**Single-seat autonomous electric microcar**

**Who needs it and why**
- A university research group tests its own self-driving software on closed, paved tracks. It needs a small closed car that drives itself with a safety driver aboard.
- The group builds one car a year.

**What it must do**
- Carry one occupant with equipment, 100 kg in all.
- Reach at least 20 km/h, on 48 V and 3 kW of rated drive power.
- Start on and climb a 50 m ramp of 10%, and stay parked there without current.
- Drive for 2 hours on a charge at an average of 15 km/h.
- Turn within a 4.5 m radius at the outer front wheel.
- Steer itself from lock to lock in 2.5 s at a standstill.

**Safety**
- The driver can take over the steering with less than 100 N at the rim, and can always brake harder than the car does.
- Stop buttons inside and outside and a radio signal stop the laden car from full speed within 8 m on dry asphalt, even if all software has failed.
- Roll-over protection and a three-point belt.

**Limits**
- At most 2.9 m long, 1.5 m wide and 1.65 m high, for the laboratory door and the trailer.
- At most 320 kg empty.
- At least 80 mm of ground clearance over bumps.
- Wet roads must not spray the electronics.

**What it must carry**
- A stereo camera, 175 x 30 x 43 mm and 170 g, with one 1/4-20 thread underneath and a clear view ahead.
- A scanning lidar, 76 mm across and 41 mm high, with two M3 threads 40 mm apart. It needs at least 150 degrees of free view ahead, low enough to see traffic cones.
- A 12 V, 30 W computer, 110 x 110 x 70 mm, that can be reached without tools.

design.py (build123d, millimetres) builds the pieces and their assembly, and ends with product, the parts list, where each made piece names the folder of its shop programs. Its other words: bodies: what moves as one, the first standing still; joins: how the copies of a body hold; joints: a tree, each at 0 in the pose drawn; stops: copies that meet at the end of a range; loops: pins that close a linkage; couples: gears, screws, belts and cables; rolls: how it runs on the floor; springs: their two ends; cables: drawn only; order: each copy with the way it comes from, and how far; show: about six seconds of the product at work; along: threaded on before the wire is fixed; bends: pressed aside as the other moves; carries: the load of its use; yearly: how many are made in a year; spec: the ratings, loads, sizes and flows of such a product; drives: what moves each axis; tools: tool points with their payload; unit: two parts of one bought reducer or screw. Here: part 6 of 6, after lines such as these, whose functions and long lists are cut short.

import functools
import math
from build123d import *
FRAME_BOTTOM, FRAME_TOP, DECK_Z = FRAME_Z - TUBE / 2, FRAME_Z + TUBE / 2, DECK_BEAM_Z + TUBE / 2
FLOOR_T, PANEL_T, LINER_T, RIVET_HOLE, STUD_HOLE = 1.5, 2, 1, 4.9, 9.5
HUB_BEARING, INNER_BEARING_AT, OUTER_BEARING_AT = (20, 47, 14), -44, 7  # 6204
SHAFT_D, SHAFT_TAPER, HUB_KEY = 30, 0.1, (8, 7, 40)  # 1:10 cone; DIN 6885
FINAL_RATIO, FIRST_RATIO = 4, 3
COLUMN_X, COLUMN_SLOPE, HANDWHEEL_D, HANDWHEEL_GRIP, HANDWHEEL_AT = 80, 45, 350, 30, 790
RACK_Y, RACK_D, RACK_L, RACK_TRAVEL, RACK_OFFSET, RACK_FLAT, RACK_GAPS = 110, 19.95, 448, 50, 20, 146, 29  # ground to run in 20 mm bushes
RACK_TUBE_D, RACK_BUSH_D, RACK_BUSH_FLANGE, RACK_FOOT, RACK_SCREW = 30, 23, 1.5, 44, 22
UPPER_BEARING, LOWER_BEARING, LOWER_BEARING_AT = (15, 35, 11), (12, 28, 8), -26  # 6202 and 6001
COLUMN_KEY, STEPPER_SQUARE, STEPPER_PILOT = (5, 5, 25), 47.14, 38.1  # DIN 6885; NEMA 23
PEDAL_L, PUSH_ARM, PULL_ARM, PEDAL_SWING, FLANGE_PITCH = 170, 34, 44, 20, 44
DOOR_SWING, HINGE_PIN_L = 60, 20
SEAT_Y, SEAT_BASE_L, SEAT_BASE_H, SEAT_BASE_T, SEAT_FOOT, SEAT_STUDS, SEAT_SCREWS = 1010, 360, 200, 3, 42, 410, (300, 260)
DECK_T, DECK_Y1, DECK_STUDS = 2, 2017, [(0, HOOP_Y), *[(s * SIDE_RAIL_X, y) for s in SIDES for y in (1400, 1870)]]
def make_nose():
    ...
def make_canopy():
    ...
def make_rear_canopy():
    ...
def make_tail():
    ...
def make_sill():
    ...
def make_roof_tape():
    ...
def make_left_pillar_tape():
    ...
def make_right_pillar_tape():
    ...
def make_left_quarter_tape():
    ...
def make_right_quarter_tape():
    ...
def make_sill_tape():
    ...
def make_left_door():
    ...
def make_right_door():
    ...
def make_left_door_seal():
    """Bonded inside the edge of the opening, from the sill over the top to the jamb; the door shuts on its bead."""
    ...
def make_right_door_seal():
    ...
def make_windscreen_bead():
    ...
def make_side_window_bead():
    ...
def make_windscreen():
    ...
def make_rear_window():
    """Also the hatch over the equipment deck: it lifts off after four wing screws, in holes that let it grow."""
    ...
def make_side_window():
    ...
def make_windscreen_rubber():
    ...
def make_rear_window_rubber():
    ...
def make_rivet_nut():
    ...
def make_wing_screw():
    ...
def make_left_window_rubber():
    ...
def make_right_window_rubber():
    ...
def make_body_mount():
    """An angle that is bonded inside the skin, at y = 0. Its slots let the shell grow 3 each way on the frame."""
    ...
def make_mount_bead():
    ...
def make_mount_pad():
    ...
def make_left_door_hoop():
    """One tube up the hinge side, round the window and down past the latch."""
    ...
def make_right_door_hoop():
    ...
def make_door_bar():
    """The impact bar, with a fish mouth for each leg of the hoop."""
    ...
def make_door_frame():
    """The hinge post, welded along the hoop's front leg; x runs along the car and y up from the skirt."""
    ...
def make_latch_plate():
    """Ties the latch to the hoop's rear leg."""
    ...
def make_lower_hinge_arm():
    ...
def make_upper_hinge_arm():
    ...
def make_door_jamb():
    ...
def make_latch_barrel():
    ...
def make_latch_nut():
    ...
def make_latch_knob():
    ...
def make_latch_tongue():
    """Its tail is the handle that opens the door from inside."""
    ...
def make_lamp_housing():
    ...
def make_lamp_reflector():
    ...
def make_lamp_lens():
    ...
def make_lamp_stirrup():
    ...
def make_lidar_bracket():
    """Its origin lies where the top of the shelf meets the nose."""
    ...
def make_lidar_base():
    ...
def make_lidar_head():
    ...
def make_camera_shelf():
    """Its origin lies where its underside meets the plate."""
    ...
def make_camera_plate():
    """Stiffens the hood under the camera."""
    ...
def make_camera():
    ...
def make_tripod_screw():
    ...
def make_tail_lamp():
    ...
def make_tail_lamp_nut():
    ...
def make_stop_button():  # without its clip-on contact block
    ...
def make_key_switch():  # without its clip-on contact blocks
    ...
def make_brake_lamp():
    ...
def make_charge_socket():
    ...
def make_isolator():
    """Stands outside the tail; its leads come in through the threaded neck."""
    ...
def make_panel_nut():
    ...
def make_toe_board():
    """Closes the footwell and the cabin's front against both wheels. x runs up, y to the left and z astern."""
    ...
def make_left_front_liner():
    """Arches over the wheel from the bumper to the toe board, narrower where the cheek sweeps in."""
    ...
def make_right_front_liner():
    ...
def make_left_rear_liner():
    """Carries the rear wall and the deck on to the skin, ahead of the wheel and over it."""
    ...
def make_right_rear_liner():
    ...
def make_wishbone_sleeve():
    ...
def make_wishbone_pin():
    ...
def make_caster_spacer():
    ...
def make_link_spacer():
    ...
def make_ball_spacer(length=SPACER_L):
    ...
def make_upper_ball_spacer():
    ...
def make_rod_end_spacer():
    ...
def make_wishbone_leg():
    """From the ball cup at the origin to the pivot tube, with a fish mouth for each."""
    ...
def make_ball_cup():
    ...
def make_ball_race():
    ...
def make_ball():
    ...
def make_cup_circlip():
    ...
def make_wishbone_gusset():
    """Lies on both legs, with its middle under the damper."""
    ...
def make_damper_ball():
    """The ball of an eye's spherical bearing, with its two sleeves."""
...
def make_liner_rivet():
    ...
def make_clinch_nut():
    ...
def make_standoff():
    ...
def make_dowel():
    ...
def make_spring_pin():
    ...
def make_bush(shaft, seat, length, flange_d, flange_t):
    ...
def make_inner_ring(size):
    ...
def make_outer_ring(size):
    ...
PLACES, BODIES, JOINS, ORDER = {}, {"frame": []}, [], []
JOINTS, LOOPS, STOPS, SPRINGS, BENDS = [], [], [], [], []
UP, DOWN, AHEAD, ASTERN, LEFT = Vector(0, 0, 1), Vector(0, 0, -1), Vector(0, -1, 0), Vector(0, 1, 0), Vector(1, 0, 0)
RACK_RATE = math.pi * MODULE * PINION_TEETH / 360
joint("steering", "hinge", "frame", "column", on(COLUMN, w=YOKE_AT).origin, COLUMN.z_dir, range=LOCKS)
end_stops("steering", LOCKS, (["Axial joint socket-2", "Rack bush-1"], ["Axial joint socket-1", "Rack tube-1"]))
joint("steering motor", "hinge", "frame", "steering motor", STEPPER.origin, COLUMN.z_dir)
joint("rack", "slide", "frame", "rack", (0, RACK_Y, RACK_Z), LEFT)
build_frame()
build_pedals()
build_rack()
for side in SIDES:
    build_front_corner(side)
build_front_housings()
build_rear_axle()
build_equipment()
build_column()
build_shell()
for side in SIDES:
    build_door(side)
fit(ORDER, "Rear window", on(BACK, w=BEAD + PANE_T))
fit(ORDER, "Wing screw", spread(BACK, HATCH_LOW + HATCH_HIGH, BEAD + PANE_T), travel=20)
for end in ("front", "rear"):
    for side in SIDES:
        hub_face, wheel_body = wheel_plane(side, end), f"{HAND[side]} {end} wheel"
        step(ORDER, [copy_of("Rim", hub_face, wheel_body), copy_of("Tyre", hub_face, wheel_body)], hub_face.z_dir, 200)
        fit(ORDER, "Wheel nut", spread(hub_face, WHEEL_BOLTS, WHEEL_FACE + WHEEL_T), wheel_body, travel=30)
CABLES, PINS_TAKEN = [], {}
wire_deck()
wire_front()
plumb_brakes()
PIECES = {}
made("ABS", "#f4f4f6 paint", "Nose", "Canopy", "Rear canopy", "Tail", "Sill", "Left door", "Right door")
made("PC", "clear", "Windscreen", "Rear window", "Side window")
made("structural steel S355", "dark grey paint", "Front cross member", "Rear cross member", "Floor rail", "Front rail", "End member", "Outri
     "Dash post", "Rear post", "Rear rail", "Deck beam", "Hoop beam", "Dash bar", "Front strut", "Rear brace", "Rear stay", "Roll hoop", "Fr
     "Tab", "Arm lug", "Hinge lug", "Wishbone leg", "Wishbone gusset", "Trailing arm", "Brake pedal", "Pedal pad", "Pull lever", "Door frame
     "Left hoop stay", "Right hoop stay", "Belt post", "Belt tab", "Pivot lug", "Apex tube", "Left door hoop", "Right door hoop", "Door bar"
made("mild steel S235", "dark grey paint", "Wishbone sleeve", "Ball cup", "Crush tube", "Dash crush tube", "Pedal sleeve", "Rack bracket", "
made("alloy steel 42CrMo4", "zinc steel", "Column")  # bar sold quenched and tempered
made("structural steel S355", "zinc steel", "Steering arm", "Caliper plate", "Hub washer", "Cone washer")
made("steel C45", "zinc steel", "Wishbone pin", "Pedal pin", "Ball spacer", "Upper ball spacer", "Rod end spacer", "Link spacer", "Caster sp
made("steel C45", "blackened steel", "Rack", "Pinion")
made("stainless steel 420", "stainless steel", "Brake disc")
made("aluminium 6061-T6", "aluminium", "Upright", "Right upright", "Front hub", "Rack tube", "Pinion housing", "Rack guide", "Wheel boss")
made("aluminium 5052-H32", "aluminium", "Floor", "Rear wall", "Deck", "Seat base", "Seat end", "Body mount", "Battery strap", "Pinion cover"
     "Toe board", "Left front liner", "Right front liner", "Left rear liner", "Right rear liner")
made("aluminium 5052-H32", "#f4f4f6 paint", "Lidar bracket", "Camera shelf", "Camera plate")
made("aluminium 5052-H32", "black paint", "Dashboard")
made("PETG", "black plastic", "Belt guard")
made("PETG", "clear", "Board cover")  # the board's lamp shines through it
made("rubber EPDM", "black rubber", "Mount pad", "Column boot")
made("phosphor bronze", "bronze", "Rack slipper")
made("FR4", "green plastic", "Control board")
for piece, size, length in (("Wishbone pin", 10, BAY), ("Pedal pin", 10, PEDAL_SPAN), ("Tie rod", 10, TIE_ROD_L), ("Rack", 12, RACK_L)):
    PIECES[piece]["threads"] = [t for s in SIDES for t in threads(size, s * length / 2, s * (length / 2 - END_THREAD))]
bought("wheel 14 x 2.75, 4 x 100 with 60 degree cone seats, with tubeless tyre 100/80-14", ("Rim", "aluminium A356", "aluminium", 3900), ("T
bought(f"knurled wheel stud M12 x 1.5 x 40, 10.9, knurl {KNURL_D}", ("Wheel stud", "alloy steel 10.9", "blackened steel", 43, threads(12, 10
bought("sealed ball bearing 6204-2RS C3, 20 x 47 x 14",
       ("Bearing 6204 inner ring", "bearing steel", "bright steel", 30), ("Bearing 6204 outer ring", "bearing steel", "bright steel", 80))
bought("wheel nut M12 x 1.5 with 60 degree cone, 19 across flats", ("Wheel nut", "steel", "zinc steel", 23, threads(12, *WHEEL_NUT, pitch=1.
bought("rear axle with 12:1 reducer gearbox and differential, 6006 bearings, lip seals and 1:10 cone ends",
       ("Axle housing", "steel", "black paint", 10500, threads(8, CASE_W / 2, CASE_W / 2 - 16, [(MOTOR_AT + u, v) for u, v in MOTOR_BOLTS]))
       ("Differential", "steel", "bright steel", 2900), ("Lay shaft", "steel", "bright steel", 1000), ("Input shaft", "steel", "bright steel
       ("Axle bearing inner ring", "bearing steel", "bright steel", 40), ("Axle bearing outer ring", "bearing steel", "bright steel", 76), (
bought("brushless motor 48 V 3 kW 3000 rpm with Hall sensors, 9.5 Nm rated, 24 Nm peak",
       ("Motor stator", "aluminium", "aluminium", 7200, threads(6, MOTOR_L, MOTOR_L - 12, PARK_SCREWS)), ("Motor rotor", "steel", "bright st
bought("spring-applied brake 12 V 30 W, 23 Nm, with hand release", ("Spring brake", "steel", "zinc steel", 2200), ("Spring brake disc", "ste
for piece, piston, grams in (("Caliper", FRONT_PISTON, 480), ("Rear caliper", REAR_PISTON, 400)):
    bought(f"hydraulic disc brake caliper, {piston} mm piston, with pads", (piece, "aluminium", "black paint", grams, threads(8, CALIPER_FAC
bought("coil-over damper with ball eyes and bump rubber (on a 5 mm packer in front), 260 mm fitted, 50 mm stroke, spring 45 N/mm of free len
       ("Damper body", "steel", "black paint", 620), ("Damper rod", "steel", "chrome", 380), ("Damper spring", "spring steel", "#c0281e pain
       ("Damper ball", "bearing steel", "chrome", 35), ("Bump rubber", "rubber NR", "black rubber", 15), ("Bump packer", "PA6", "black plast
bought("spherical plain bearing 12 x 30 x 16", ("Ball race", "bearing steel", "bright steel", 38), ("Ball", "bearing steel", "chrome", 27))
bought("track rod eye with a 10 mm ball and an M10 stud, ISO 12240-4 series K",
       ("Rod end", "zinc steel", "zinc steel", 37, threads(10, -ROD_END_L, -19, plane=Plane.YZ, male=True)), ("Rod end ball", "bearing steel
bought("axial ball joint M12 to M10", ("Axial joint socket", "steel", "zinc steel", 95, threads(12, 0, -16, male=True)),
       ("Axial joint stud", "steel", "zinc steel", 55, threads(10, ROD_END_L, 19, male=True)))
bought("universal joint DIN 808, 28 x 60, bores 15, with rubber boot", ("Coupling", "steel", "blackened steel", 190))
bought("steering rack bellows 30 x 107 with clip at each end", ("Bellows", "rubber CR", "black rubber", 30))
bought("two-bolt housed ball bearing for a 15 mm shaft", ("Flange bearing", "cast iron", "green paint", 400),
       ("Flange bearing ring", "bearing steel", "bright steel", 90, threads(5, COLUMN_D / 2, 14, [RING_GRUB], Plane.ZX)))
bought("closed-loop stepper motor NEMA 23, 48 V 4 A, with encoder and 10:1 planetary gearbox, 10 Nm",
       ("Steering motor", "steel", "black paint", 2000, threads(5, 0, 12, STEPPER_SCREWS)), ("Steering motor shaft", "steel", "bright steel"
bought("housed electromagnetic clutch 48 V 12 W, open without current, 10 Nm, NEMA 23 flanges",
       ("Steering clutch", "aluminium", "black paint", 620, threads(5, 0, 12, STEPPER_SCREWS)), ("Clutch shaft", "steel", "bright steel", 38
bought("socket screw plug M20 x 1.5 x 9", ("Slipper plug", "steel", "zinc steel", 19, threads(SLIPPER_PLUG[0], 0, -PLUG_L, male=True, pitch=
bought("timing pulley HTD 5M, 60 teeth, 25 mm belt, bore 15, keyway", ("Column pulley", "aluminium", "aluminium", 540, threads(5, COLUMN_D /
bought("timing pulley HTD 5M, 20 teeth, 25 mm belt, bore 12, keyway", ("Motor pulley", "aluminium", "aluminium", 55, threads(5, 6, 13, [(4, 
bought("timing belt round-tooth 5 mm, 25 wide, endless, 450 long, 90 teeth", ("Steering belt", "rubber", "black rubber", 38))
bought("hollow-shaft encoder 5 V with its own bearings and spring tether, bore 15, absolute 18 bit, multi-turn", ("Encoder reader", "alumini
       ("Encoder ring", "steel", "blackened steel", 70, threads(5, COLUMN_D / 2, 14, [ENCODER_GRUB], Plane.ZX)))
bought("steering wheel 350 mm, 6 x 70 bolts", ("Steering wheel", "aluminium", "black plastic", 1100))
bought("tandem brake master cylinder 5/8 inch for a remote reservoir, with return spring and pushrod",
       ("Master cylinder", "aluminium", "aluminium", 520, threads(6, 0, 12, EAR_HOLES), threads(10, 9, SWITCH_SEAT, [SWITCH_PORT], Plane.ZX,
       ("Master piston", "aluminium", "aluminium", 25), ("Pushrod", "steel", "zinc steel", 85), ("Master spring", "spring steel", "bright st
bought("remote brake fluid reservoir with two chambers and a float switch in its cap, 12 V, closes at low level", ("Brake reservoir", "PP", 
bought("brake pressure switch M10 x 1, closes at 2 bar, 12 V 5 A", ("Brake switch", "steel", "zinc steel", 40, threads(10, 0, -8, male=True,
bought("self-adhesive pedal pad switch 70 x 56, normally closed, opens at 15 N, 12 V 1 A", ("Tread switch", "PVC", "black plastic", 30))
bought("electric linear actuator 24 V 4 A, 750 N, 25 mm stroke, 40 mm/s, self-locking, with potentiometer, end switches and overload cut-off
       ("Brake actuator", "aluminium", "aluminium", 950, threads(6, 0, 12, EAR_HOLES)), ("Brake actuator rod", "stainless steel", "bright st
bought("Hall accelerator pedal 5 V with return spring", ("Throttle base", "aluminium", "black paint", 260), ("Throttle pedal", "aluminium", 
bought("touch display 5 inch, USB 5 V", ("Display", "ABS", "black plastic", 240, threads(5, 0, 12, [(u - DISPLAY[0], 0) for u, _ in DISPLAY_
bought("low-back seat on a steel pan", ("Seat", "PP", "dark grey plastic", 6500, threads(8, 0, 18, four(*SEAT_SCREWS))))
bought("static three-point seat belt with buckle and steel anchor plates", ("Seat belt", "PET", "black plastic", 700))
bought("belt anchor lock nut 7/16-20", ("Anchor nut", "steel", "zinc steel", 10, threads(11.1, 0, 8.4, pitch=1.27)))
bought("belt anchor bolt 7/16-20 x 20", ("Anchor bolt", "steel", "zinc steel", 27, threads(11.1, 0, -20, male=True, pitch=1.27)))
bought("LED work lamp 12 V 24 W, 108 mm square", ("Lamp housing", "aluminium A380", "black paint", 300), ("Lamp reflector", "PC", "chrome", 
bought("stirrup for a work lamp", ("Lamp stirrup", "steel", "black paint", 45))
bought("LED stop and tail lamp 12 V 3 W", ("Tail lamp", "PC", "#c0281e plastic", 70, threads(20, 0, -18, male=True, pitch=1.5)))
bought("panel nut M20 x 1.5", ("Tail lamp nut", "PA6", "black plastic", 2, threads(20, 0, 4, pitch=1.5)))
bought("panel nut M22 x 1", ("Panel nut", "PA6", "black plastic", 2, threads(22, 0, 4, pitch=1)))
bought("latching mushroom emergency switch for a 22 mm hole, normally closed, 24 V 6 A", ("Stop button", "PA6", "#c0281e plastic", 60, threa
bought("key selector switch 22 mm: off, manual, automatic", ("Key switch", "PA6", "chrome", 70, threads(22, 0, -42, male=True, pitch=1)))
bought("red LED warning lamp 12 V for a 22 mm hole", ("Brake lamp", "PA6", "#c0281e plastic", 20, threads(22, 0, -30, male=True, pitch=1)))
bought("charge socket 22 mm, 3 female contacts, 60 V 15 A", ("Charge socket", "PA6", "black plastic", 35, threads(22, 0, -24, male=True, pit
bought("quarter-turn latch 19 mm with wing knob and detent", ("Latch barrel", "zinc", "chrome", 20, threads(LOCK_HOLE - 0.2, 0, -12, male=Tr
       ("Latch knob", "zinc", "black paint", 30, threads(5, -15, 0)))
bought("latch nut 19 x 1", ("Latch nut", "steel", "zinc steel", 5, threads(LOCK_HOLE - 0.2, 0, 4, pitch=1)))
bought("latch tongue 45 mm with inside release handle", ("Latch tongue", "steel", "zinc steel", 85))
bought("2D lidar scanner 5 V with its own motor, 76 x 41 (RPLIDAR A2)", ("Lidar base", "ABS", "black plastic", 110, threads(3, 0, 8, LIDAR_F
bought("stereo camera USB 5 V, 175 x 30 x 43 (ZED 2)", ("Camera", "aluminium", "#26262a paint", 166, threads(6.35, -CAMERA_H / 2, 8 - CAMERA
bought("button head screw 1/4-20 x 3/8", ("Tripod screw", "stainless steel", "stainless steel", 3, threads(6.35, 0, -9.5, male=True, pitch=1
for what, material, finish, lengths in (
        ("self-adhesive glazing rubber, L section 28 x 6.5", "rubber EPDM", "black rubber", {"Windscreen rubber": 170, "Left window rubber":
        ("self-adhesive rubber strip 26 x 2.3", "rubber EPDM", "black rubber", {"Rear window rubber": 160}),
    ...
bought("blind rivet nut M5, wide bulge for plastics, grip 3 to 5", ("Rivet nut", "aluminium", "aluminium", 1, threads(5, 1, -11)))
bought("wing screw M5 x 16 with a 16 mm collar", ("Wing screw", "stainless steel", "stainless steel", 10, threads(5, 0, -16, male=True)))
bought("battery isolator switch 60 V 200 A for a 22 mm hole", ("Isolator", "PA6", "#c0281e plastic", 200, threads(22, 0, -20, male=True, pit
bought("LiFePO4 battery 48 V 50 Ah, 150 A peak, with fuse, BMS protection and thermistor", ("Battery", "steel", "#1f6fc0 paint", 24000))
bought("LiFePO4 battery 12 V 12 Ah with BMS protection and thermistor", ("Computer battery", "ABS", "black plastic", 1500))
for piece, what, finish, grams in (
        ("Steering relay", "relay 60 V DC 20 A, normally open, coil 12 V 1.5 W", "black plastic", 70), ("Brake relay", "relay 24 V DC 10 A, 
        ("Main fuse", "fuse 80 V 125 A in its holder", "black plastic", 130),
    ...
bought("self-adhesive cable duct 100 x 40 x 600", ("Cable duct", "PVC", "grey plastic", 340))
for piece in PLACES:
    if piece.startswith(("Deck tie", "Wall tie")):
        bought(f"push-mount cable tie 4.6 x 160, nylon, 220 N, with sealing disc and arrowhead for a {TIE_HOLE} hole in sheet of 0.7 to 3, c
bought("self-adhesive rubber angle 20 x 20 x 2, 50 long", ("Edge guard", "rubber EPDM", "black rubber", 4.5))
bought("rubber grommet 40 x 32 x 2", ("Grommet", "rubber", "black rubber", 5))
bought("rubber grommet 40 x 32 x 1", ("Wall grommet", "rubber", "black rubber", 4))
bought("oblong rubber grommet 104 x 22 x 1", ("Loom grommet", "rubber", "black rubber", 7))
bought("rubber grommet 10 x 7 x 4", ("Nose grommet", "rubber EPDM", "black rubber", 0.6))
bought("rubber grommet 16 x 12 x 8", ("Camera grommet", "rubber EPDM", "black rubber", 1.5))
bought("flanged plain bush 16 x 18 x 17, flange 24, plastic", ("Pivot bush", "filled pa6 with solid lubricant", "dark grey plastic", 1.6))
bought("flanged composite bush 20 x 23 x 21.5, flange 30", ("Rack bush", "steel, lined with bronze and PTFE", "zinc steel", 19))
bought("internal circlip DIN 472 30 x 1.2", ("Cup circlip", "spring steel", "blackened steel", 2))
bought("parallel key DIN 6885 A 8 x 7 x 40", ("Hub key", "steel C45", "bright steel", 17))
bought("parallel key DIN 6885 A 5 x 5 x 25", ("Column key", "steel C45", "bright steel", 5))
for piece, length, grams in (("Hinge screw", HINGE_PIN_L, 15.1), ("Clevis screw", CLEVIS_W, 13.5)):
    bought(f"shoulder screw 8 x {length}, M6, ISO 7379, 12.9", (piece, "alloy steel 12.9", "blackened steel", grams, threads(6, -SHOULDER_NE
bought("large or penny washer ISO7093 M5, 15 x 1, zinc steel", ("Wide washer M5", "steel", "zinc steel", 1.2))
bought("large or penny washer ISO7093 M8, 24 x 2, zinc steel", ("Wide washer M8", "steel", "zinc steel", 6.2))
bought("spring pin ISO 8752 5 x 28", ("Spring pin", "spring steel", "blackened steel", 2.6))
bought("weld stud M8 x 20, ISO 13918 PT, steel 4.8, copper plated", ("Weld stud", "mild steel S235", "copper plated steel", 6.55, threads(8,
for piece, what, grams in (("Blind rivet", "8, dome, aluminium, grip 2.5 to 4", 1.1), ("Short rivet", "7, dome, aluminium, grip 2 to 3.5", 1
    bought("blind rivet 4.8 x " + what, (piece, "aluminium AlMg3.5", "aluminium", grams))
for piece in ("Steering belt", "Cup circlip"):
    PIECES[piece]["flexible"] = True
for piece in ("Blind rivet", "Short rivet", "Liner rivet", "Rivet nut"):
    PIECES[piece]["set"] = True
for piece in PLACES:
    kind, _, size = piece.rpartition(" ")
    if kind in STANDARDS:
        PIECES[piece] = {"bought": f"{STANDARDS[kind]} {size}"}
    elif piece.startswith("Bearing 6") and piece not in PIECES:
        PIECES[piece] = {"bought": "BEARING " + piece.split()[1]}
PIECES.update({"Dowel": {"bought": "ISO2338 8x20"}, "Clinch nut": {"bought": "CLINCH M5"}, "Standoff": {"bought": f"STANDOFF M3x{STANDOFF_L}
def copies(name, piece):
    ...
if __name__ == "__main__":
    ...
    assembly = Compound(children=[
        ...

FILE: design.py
        *copies("Rack bush", make_bush(RACK_D, RACK_BUSH_D, RACK_BUSH_L, RACK_TUBE_D, RACK_BUSH_FLANGE)),  # Rack bush
        *copies("Bearing 6001 inner ring", make_inner_ring(LOWER_BEARING)),  # Bearing 6001 inner ring
        *copies("Bearing 6001 outer ring", make_outer_ring(LOWER_BEARING)),  # Bearing 6001 outer ring
        *copies("Rack", make_rack()),  # Rack
        *copies("Pinion", make_pinion()),  # Pinion
        *copies("Bearing 6202 inner ring", make_inner_ring(UPPER_BEARING)),  # Bearing 6202 inner ring
        *copies("Bearing 6202 outer ring", make_outer_ring(UPPER_BEARING)),  # Bearing 6202 outer ring

        *copies("Pinion cover", make_pinion_cover()),  # Pinion cover
        *copies("Rack slipper", make_rack_slipper()),  # Rack slipper
        *copies("Slipper plug", make_slipper_plug()),  # Slipper plug
        *copies("Rack bracket", make_rack_bracket()),  # Rack bracket
        *copies("Axial joint socket", make_axial_joint_socket()),  # Axial joint socket
        *copies("Axial joint stud", make_axial_joint_stud()),  # Axial joint stud
        *copies("Bellows", make_bellows()),  # Bellows
        *copies("Tie rod", make_tie_rod()),  # Tie rod
        *copies("Rod end", make_rod_end()),  # Rod end
        *copies("Rod end ball", make_rod_end_ball()),  # Rod end ball
        *copies("Wishbone sleeve", make_wishbone_sleeve()),  # Wishbone sleeve
        *copies("Wishbone leg", make_wishbone_leg()),  # Wishbone leg
        *copies("Ball cup", make_ball_cup()),  # Ball cup
        *copies("Wishbone gusset", make_wishbone_gusset()),  # Wishbone gusset
        *copies("Ball race", make_ball_race()),  # Ball race
        *copies("Ball", make_ball()),  # Ball
        *copies("Cup circlip", make_cup_circlip()),  # Cup circlip
        *copies("Wishbone pin", make_wishbone_pin()),  # Wishbone pin
        *copies("Caster spacer", make_caster_spacer()),  # Caster spacer
        *copies("Damper body", make_damper_body()),  # Damper body
        *copies("Damper rod", make_damper_rod()),  # Damper rod
        *copies("Damper spring", make_damper_spring()),  # Damper spring
        *copies("Bump rubber", make_bump_rubber()),  # Bump rubber
        *copies("Bump packer", make_bump_packer()),  # Bump packer
        *copies("Damper ball", make_damper_ball()),  # Damper ball
        *copies("Upright", make_upright()),  # Upright
        *copies("Dowel", make_dowel()),  # Dowel
        *copies("Caliper plate", make_caliper_plate()),  # Caliper plate
        *copies("Spindle", make_spindle()),  # Spindle
        *copies("Steering arm", make_steering_arm()),  # Steering arm
        *copies("Front hub", make_front_hub()),  # Front hub
        *copies("Wheel stud", make_wheel_stud()),  # Wheel stud
        *copies("Bearing 6204 inner ring", make_inner_ring(HUB_BEARING)),  # Bearing 6204 inner ring
        *copies("Bearing 6204 outer ring", make_outer_ring(HUB_BEARING)),  # Bearing 6204 outer ring
        *copies("Bearing spacer", make_bearing_spacer()),  # Bearing spacer
        *copies("Brake disc", make_brake_disc()),  # Brake disc
        *copies("Hub washer", make_hub_washer()),  # Hub washer
        *copies("Caliper", make_caliper()),  # Caliper
        *copies("Ball spacer", make_ball_spacer()),  # Ball spacer
        *copies("Upper ball spacer", make_upper_ball_spacer()),  # Upper ball spacer
        *copies("Rod end spacer", make_rod_end_spacer()),  # Rod end spacer
        *copies("Right upright", make_right_upright()),  # Right upright
        *copies("Brake switch", make_brake_switch()),  # Brake switch
        *copies("Toe board", make_toe_board()),  # Toe board
        *copies("Loom grommet", make_loom_grommet()),  # Loom grommet
        *copies("Brake reservoir", make_brake_reservoir()),  # Brake reservoir
        *copies("Left front liner", make_left_front_liner()),  # Left front liner
        *copies("Liner rivet", make_liner_rivet()),  # Liner rivet
        *copies("Right front liner", make_right_front_liner()),  # Right front liner
        *copies("Axle housing", make_axle_housing()),  # Axle housing
        *copies("Differential", make_differential()),  # Differential
        *copies("Lay shaft", make_lay_shaft()),  # Lay shaft
        *copies("Input shaft", make_input_shaft()),  # Input shaft
        *copies("Half shaft", make_half_shaft()),  # Half shaft
        *copies("Axle bearing inner ring", make_inner_ring(AXLE_BEARING)),  # Axle bearing inner ring
        *copies("Axle bearing outer ring", make_outer_ring(AXLE_BEARING)),  # Axle bearing outer ring
        *copies("Axle seal", make_axle_seal()),  # Axle seal
        *copies("Apex tube", make_apex_tube()),  # Apex tube
        *copies("Trailing arm", make_trailing_arm()),  # Trailing arm
        *copies("Crush tube", make_crush_tube()),  # Crush tube
        *copies("Motor stator", make_motor_stator()),  # Motor stator
        *copies("Motor rotor", make_motor_rotor()),  # Motor rotor
        *copies("Spring brake", make_spring_brake()),  # Spring brake
        *copies("Spring brake disc", make_spring_brake_disc()),  # Spring brake disc
        *copies("Hub key", make_key(HUB_KEY)),  # Hub key
        *copies("Rear hub", make_rear_hub()),  # Rear hub
        *copies("Cone washer", make_cone_washer()),  # Cone washer
        *copies("Rear caliper", make_rear_caliper()),  # Rear caliper
        *copies("Link spacer", make_link_spacer()),  # Link spacer
        *copies("Deck", make_deck()),  # Deck
        *copies("Clinch nut", make_clinch_nut()),  # Clinch nut
        *copies("Standoff", make_standoff()),  # Standoff
        *copies("Steering relay", make_unit("Steering relay")),  # Steering relay
        *copies("Brake relay", make_unit("Brake relay")),  # Brake relay
        *copies("Main fuse", make_unit("Main fuse")),  # Main fuse
        *copies("Contactor", make_unit("Contactor")),  # Contactor
        *copies("Motor controller", make_unit("Motor controller")),  # Motor controller
        *copies("Fuse block", make_unit("Fuse block")),  # Fuse block
        *copies("Converter 24 V", make_unit("Converter 24 V")),  # Converter 24 V
        *copies("Converter 12 V", make_unit("Converter 12 V")),  # Converter 12 V
        *copies("Radio receiver", make_unit("Radio receiver")),  # Radio receiver
        *copies("Stepper driver", make_unit("Stepper driver")),  # Stepper driver
        *copies("Actuator driver", make_unit("Actuator driver")),  # Actuator driver
        *copies("Inertial unit", make_unit("Inertial unit")),  # Inertial unit
        *copies("Converter 5 V", make_unit("Converter 5 V")),  # Converter 5 V
        *copies("Computer charger", make_unit("Computer charger")),  # Computer charger
        *copies("Computer fuse", make_unit("Computer fuse")),  # Computer fuse
        *copies("Computer", make_unit("Computer")),  # Computer
        *copies("USB hub", make_unit("USB hub")),  # USB hub
        *copies("Computer battery", make_computer_battery()),  # Computer battery
        *copies("Mount pad", make_mount_pad()),  # Mount pad
        *copies("Battery strap", make_battery_strap()),  # Battery strap
        *copies("Grommet", make_grommet()),  # Grommet
        *copies("Control board", make_control_board()),  # Control board
        *copies("Board cover", make_board_cover()),  # Board cover
        *copies("Left rear liner", make_left_rear_liner()),  # Left rear liner
        *copies("Right rear liner", make_right_rear_liner()),  # Right rear liner
        *copies("Deck tie 8", make_cable_tie(8, DECK_T)),  # Deck tie 8
        *copies("Deck tie 14", make_cable_tie(14, DECK_T)),  # Deck tie 14
        *copies("Deck tie 20", make_cable_tie(20, DECK_T)),  # Deck tie 20
        *copies("Deck tie 25", make_cable_tie(25, DECK_T)),  # Deck tie 25
        *copies("Deck tie 30", make_cable_tie(30, DECK_T)),  # Deck tie 30
        *copies("Deck tie 35", make_cable_tie(35, DECK_T)),  # Deck tie 35
        *copies("Wall tie 20", make_cable_tie(20, LINER_T)),  # Wall tie 20
        *copies("Wall tie 25", make_cable_tie(25, LINER_T)),  # Wall tie 25
        *copies("Edge guard", make_edge_guard()),  # Edge guard
        *copies("Cable duct", make_cable_duct()),  # Cable duct
        *copies("Battery", make_battery()),  # Battery
        *copies("Seat", make_seat()),  # Seat
        *copies("Seat base", make_seat_base()),  # Seat base
        *copies("Seat end", make_seat_end()),  # Seat end
        *copies("Seat belt", make_seat_belt()),  # Seat belt
        *copies("Anchor bolt", make_anchor_bolt()),  # Anchor bolt
        *copies("Anchor nut", make_anchor_nut()),  # Anchor nut
        *copies("Column yoke", make_column_yoke()),  # Column yoke
        *copies("Flange bearing", make_flange_bearing()),  # Flange bearing
        *copies("Flange bearing ring", make_flange_bearing_ring()),  # Flange bearing ring
        *copies("Steering clutch", make_steering_clutch()),  # Steering clutch
        *copies("Clutch shaft", make_clutch_shaft()),  # Clutch shaft
        *copies("Steering motor", make_steering_motor()),  # Steering motor
        *copies("Steering motor shaft", make_steering_motor_shaft()),  # Steering motor shaft
        *copies("Column", make_column()),  # Column
        *copies("Column key", make_key(COLUMN_KEY)),  # Column key
        *copies("Column pulley", make_column_pulley()),  # Column pulley
        *copies("Motor pulley", make_motor_pulley()),  # Motor pulley
        *copies("Steering belt", make_steering_belt()),  # Steering belt
        *copies("Belt guard", make_belt_guard()),  # Belt guard
        *copies("Encoder reader", make_encoder_reader()),  # Encoder reader
        *copies("Encoder ring", make_encoder_ring()),  # Encoder ring
        *copies("Coupling", make_coupling()),  # Coupling
        *copies("Spring pin", make_spring_pin()),  # Spring pin
        *copies("Wheel boss", make_wheel_boss()),  # Wheel boss
        *copies("Steering wheel", make_steering_wheel()),  # Steering wheel
        *copies("Dashboard", make_dashboard()),  # Dashboard
        *copies("Stop button", make_stop_button()),  # Stop button
        *copies("Panel nut", make_panel_nut()),  # Panel nut
        *copies("Key switch", make_key_switch()),  # Key switch
        *copies("Brake lamp", make_brake_lamp()),  # Brake lamp
        *copies("Display", make_display()),  # Display
        *copies("Nose", make_nose()),  # Nose
        *copies("Sill", make_sill()),  # Sill
        *copies("Tail", make_tail()),  # Tail
        *copies("Rear canopy", make_rear_canopy()),  # Rear canopy
        *copies("Canopy", make_canopy()),  # Canopy
        *copies("Roof tape", make_roof_tape()),  # Roof tape
        *copies("Left pillar tape", make_left_pillar_tape()),  # Left pillar tape
        *copies("Left quarter tape", make_left_quarter_tape()),  # Left quarter tape
        *copies("Sill tape", make_sill_tape()),  # Sill tape
        *copies("Left door seal", make_left_door_seal()),  # Left door seal
        *copies("Right pillar tape", make_right_pillar_tape()),  # Right pillar tape
        *copies("Right quarter tape", make_right_quarter_tape()),  # Right quarter tape
        *copies("Right door seal", make_right_door_seal()),  # Right door seal
        *copies("Mount bead", make_mount_bead()),  # Mount bead
        *copies("Body mount", make_body_mount()),  # Body mount
        *copies("Windscreen bead", make_windscreen_bead()),  # Windscreen bead
        *copies("Windscreen", make_windscreen()),  # Windscreen
        *copies("Windscreen rubber", make_windscreen_rubber()),  # Windscreen rubber
        *copies("Rear window rubber", make_rear_window_rubber()),  # Rear window rubber
        *copies("Rivet nut", make_rivet_nut()),  # Rivet nut
        *copies("Nose grommet", make_nose_grommet()),  # Nose grommet
        *copies("Door jamb", make_door_jamb()),  # Door jamb
        *copies("Lamp stirrup", make_lamp_stirrup()),  # Lamp stirrup
        *copies("Lamp housing", make_lamp_housing()),  # Lamp housing
        *copies("Lamp reflector", make_lamp_reflector()),  # Lamp reflector
        *copies("Lamp lens", make_lamp_lens()),  # Lamp lens
        *copies("Lidar bracket", make_lidar_bracket()),  # Lidar bracket
        *copies("Lidar base", make_lidar_base()),  # Lidar base
        *copies("Lidar head", make_lidar_head()),  # Lidar head
        *copies("Camera plate", make_camera_plate()),  # Camera plate
        *copies("Camera shelf", make_camera_shelf()),  # Camera shelf
        *copies("Camera grommet", make_camera_grommet()),  # Camera grommet
        *copies("Camera", make_camera()),  # Camera
        *copies("Tripod screw", make_tripod_screw()),  # Tripod screw
        *copies("Tail lamp", make_tail_lamp()),  # Tail lamp
        *copies("Tail lamp nut", make_tail_lamp_nut()),  # Tail lamp nut
        *copies("Charge socket", make_charge_socket()),  # Charge socket
        *copies("Isolator", make_isolator()),  # Isolator
        *copies("Left door", make_left_door()),  # Left door
        *copies("Left door hoop", make_left_door_hoop()),  # Left door hoop
        *copies("Door bar", make_door_bar()),  # Door bar
        *copies("Door frame", make_door_frame()),  # Door frame
        *copies("Latch plate", make_latch_plate()),  # Latch plate
        *copies("Lower hinge arm", make_lower_hinge_arm()),  # Lower hinge arm
        *copies("Upper hinge arm", make_upper_hinge_arm()),  # Upper hinge arm
        *copies("Side window bead", make_side_window_bead()),  # Side window bead
        *copies("Side window", make_side_window()),  # Side window
        *copies("Left window rubber", make_left_window_rubber()),  # Left window rubber
        *copies("Latch barrel", make_latch_barrel()),  # Latch barrel
        *copies("Latch knob", make_latch_knob()),  # Latch knob
        *copies("Latch nut", make_latch_nut()),  # Latch nut
        *copies("Hinge screw", make_hinge_screw()),  # Hinge screw
        *copies("Latch tongue", make_latch_tongue()),  # Latch tongue
        *copies("Right door", make_right_door()),  # Right door
        *copies("Right door hoop", make_right_door_hoop()),  # Right door hoop
        *copies("Right window rubber", make_right_window_rubber()),  # Right window rubber
        *copies("Rear window", make_rear_window()),  # Rear window
        *copies("Wing screw", make_wing_screw()),  # Wing screw
        *copies("Rim", make_rim()),  # Rim
        *copies("Tyre", make_tyre()),  # Tyre
        *copies("Wheel nut", make_wheel_nut()),  # Wheel nut
        *copies("Button screw M10x25", make_button_screw(10, 25)),  # Button screw M10x25
        *copies("Button screw M5x12", make_button_screw(5, 12)),  # Button screw M5x12
        *copies("Button screw M5x16", make_button_screw(5, 16)),  # Button screw M5x16
        *copies("Button screw M5x40", make_button_screw(5, 40)),  # Button screw M5x40
        *copies("Button screw M6x16", make_button_screw(6, 16)),  # Button screw M6x16
        *copies("Cap screw M10x20", make_cap_screw(10, 20)),  # Cap screw M10x20
        *copies("Cap screw M10x45", make_cap_screw(10, 45)),  # Cap screw M10x45
        *copies("Cap screw M12x45", make_cap_screw(12, 45)),  # Cap screw M12x45
        *copies("Cap screw M12x55", make_cap_screw(12, 55)),  # Cap screw M12x55
        *copies("Cap screw M12x65", make_cap_screw(12, 65)),  # Cap screw M12x65
        *copies("Cap screw M3x5", make_cap_screw(3, 5)),  # Cap screw M3x5
        *copies("Cap screw M3x8", make_cap_screw(3, 8)),  # Cap screw M3x8
        *copies("Cap screw M5x10", make_cap_screw(5, 10)),  # Cap screw M5x10
        *copies("Cap screw M5x12", make_cap_screw(5, 12)),  # Cap screw M5x12
        *copies("Cap screw M5x6", make_cap_screw(5, 6)),  # Cap screw M5x6
        *copies("Cap screw M5x60", make_cap_screw(5, 60)),  # Cap screw M5x60
        *copies("Cap screw M5x8", make_cap_screw(5, 8)),  # Cap screw M5x8
        *copies("Cap screw M6x16", make_cap_screw(6, 16)),  # Cap screw M6x16
        *copies("Cap screw M6x65", make_cap_screw(6, 65)),  # Cap screw M6x65
        *copies("Cap screw M8x16", make_cap_screw(8, 16)),  # Cap screw M8x16
        *copies("Cap screw M8x20", make_cap_screw(8, 20)),  # Cap screw M8x20
        *copies("Cap screw M8x25", make_cap_screw(8, 25)),  # Cap screw M8x25
        *copies("Hex bolt M10x30", make_hex_bolt(10, 30)),  # Hex bolt M10x30
        *copies("Hex bolt M10x45", make_hex_bolt(10, 45)),  # Hex bolt M10x45
        *copies("Hex bolt M10x65", make_hex_bolt(10, 65)),  # Hex bolt M10x65
        *copies("Hex bolt M5x12", make_hex_bolt(5, 12)),  # Hex bolt M5x12
        *copies("Hex bolt M8x45", make_hex_bolt(8, 45)),  # Hex bolt M8x45
        *copies("Jam nut M10", make_jam_nut()),  # Jam nut M10
        *copies("Lock nut M10", make_lock_nut(10)),  # Lock nut M10
        *copies("Lock nut M12", make_lock_nut(12)),  # Lock nut M12
        *copies("Lock nut M16", make_lock_nut(16)),  # Lock nut M16
        *copies("Lock nut M5", make_lock_nut(5)),  # Lock nut M5
        *copies("Lock nut M6", make_lock_nut(6)),  # Lock nut M6
        *copies("Lock nut M8", make_lock_nut(8)),  # Lock nut M8
        *copies("Set screw M5x8", make_set_screw(5, 8)),  # Set screw M5x8
        *copies("Washer M16", make_washer(16)),  # Washer M16
        *copies("Washer M6", make_washer(6)),  # Washer M6
        *copies("Wide washer M5", make_wide_washer(5)),  # Wide washer M5
        *copies("Wide washer M8", make_wide_washer(8)),  # Wide washer M8
    ])

product = {
    "name": "Autonomous electric microcar",
    "yearly": 1,
    "pieces": PIECES,
    "bodies": BODIES,
    "joins": JOINS,
    "joints": JOINTS,
    "stops": STOPS,
    "loops": LOOPS,
    "springs": SPRINGS,
    "bends": BENDS,
    "couples": [
        {"follows": "rack", "drive": "steering", "ratio": -RACK_RATE, "between": ["Rack-1", "Pinion-1"]},
        {"follows": "steering motor", "drive": "steering", "between": ["Motor pulley-1", "Column pulley-1"], "belt": "Steering belt-1"},
        {"follows": "lay shaft", "drive": "traction", "ratio": -FINAL_RATIO, "between": ["Lay shaft-1", "Differential-1"], "unit": True},
        {"follows": "motor rotor", "drive": "lay shaft", "ratio": -FIRST_RATIO, "between": ["Input shaft-1", "Lay shaft-1"], "unit": True},
        # In a bend the differential lets the two wheels differ about this mean
        {"follows": "left rear wheel", "drive": "traction", "ratio": 1, "between": ["Half shaft-1", "Differential-1"], "unit": True},
        {"follows": "right rear wheel", "drive": "traction", "ratio": 1, "between": ["Half shaft-2", "Differential-1"], "unit": True},
        # The cable only pulls, and goes slack when the driver presses further
        {"follows": "brake pedal", "drive": "brake actuator", "ratio": PEDAL_SWING / PULL_STROKE, "cable": True}],

    "drives": [
        {"joint": "traction", "by": ["Motor stator-1", "Motor rotor-1"], "rated": 105, "peak": 265, "speed": 1500, "brake": True},
        {"joint": "steering", "by": ["Steering motor-1", "Steering motor shaft-1"], "rated": 27, "peak": 30, "speed": 240},
        {"joint": "brake actuator", "by": ["Brake actuator-1", "Brake actuator rod-1"], "rated": 750, "peak": 1000, "speed": 40},
        {"joint": "lidar", "by": ["Lidar base-1", "Lidar head-1"], "rated": 0.01, "peak": 0.02, "speed": 3600}],  # it turns only its own head
    "rolls": {"along": AHEAD, "driven_by": "left rear wheel",
              "wheels": [["left front wheel", "Tyre-1"], ["right front wheel", "Tyre-2"], ["left rear wheel", "Tyre-3"], ["right rear wheel", "Tyre-4"]]},
    "tools": [{"on": "Seat-1", "at": [COLUMN_X, SEAT_Y, FRAME_TOP + SEAT_BASE_H + 80], "payload_kg": 100}],
    "carries": [{"on": ["Seat-1"], "newtons": 1000}],
    # 48 V, 125 A, 16 mm2: battery, main fuse, isolator, contactor, motor controller; three phase leads and a Hall lead to the traction motor.
    # 48 V, 20 A: the contactor's input stud, fuse block; from there the steering relay, both converters, the computer's charger and the charge socket.
    # 48 V, 7.5 A: steering relay; the stepper driver (steering motor and its encoder) and the steering clutch.
    # 24 V, 10 A: converter, actuator driver (with the actuator's potentiometer), brake relay, brake actuator.
    # 12 V, 15 A: converter, control board (10 A fuse); head and tail lamps, radio receiver and stop loop. The brake switch lights the stop lamps and pulls the throttle signal down.
    # The reservoir's float switch lights the brake lamp on the dashboard from the 12 V that reach the key switch; the return core lies in the key's lead.
    # 12 V, 10 A: computer battery and its charger, computer fuse; the computer with its camera, and the 5 V converter.
    # 5 V, 5 A: converter, USB hub; lidar, inertial unit and display. The board's own 5 V feeds the column encoder and the accelerator.
    # Every load has its own return core; the frame carries no current.
    # Stop loop, 2.9 A, 1.3 mm2 on 10 A plugs: key switch, both stop buttons and the radio relay in series feed the spring brake and the coils of contactor, brake relay and steering relay.
    # Open, it cuts traction and steering, opens the clutch, and takes the actuator off its driver and lets it pull, so that all four wheels brake.
    # The actuator's own cut-off stops its motor at 750 N and stays off until the polarity is reversed; its screw holds the pedal without current.
    # The steering relay's coil also passes the key's automatic contact and the tread switch: in manual, or with a foot on the brake, the handwheel is free.
    "cables": CABLES,
    "order": ORDER,
    "show": [
        {"light": True, "move": {"lidar": 720}, "seconds": 0.6, "steady": True},
        {"move": {"traction": 240, "lidar": 2160}, "seconds": 1.4},
        {"move": {"traction": 400, "steering": 140, "left front suspension": 0.8, "right front suspension": -0.35, "lidar": 3240}, "seconds": 1.1},
        {"move": {"traction": 520, "steering": 0, "left front suspension": 0, "right front suspension": 0, "lidar": 4140}, "seconds": 0.95},
        {"move": {"traction": 640, "steering": -140, "left front suspension": -0.35, "right front suspension": 0.8, "lidar": 5040}, "seconds": 0.95},
        {"move": {"traction": 720, "steering": 0, "left front suspension": 0, "right front suspension": 0, "brake actuator": PULL_STROKE, "lidar": 6120}, "seconds": 1.1},
        {"move": {"left latch": 90}, "seconds": 0.4},
        {"move": {"left door": DOOR_SWING - 5}, "seconds": 1}],
    "spec": {"size": [2610, 1360, 1460], "grams": 250000, "volts": 48, "watts": 3000},
}
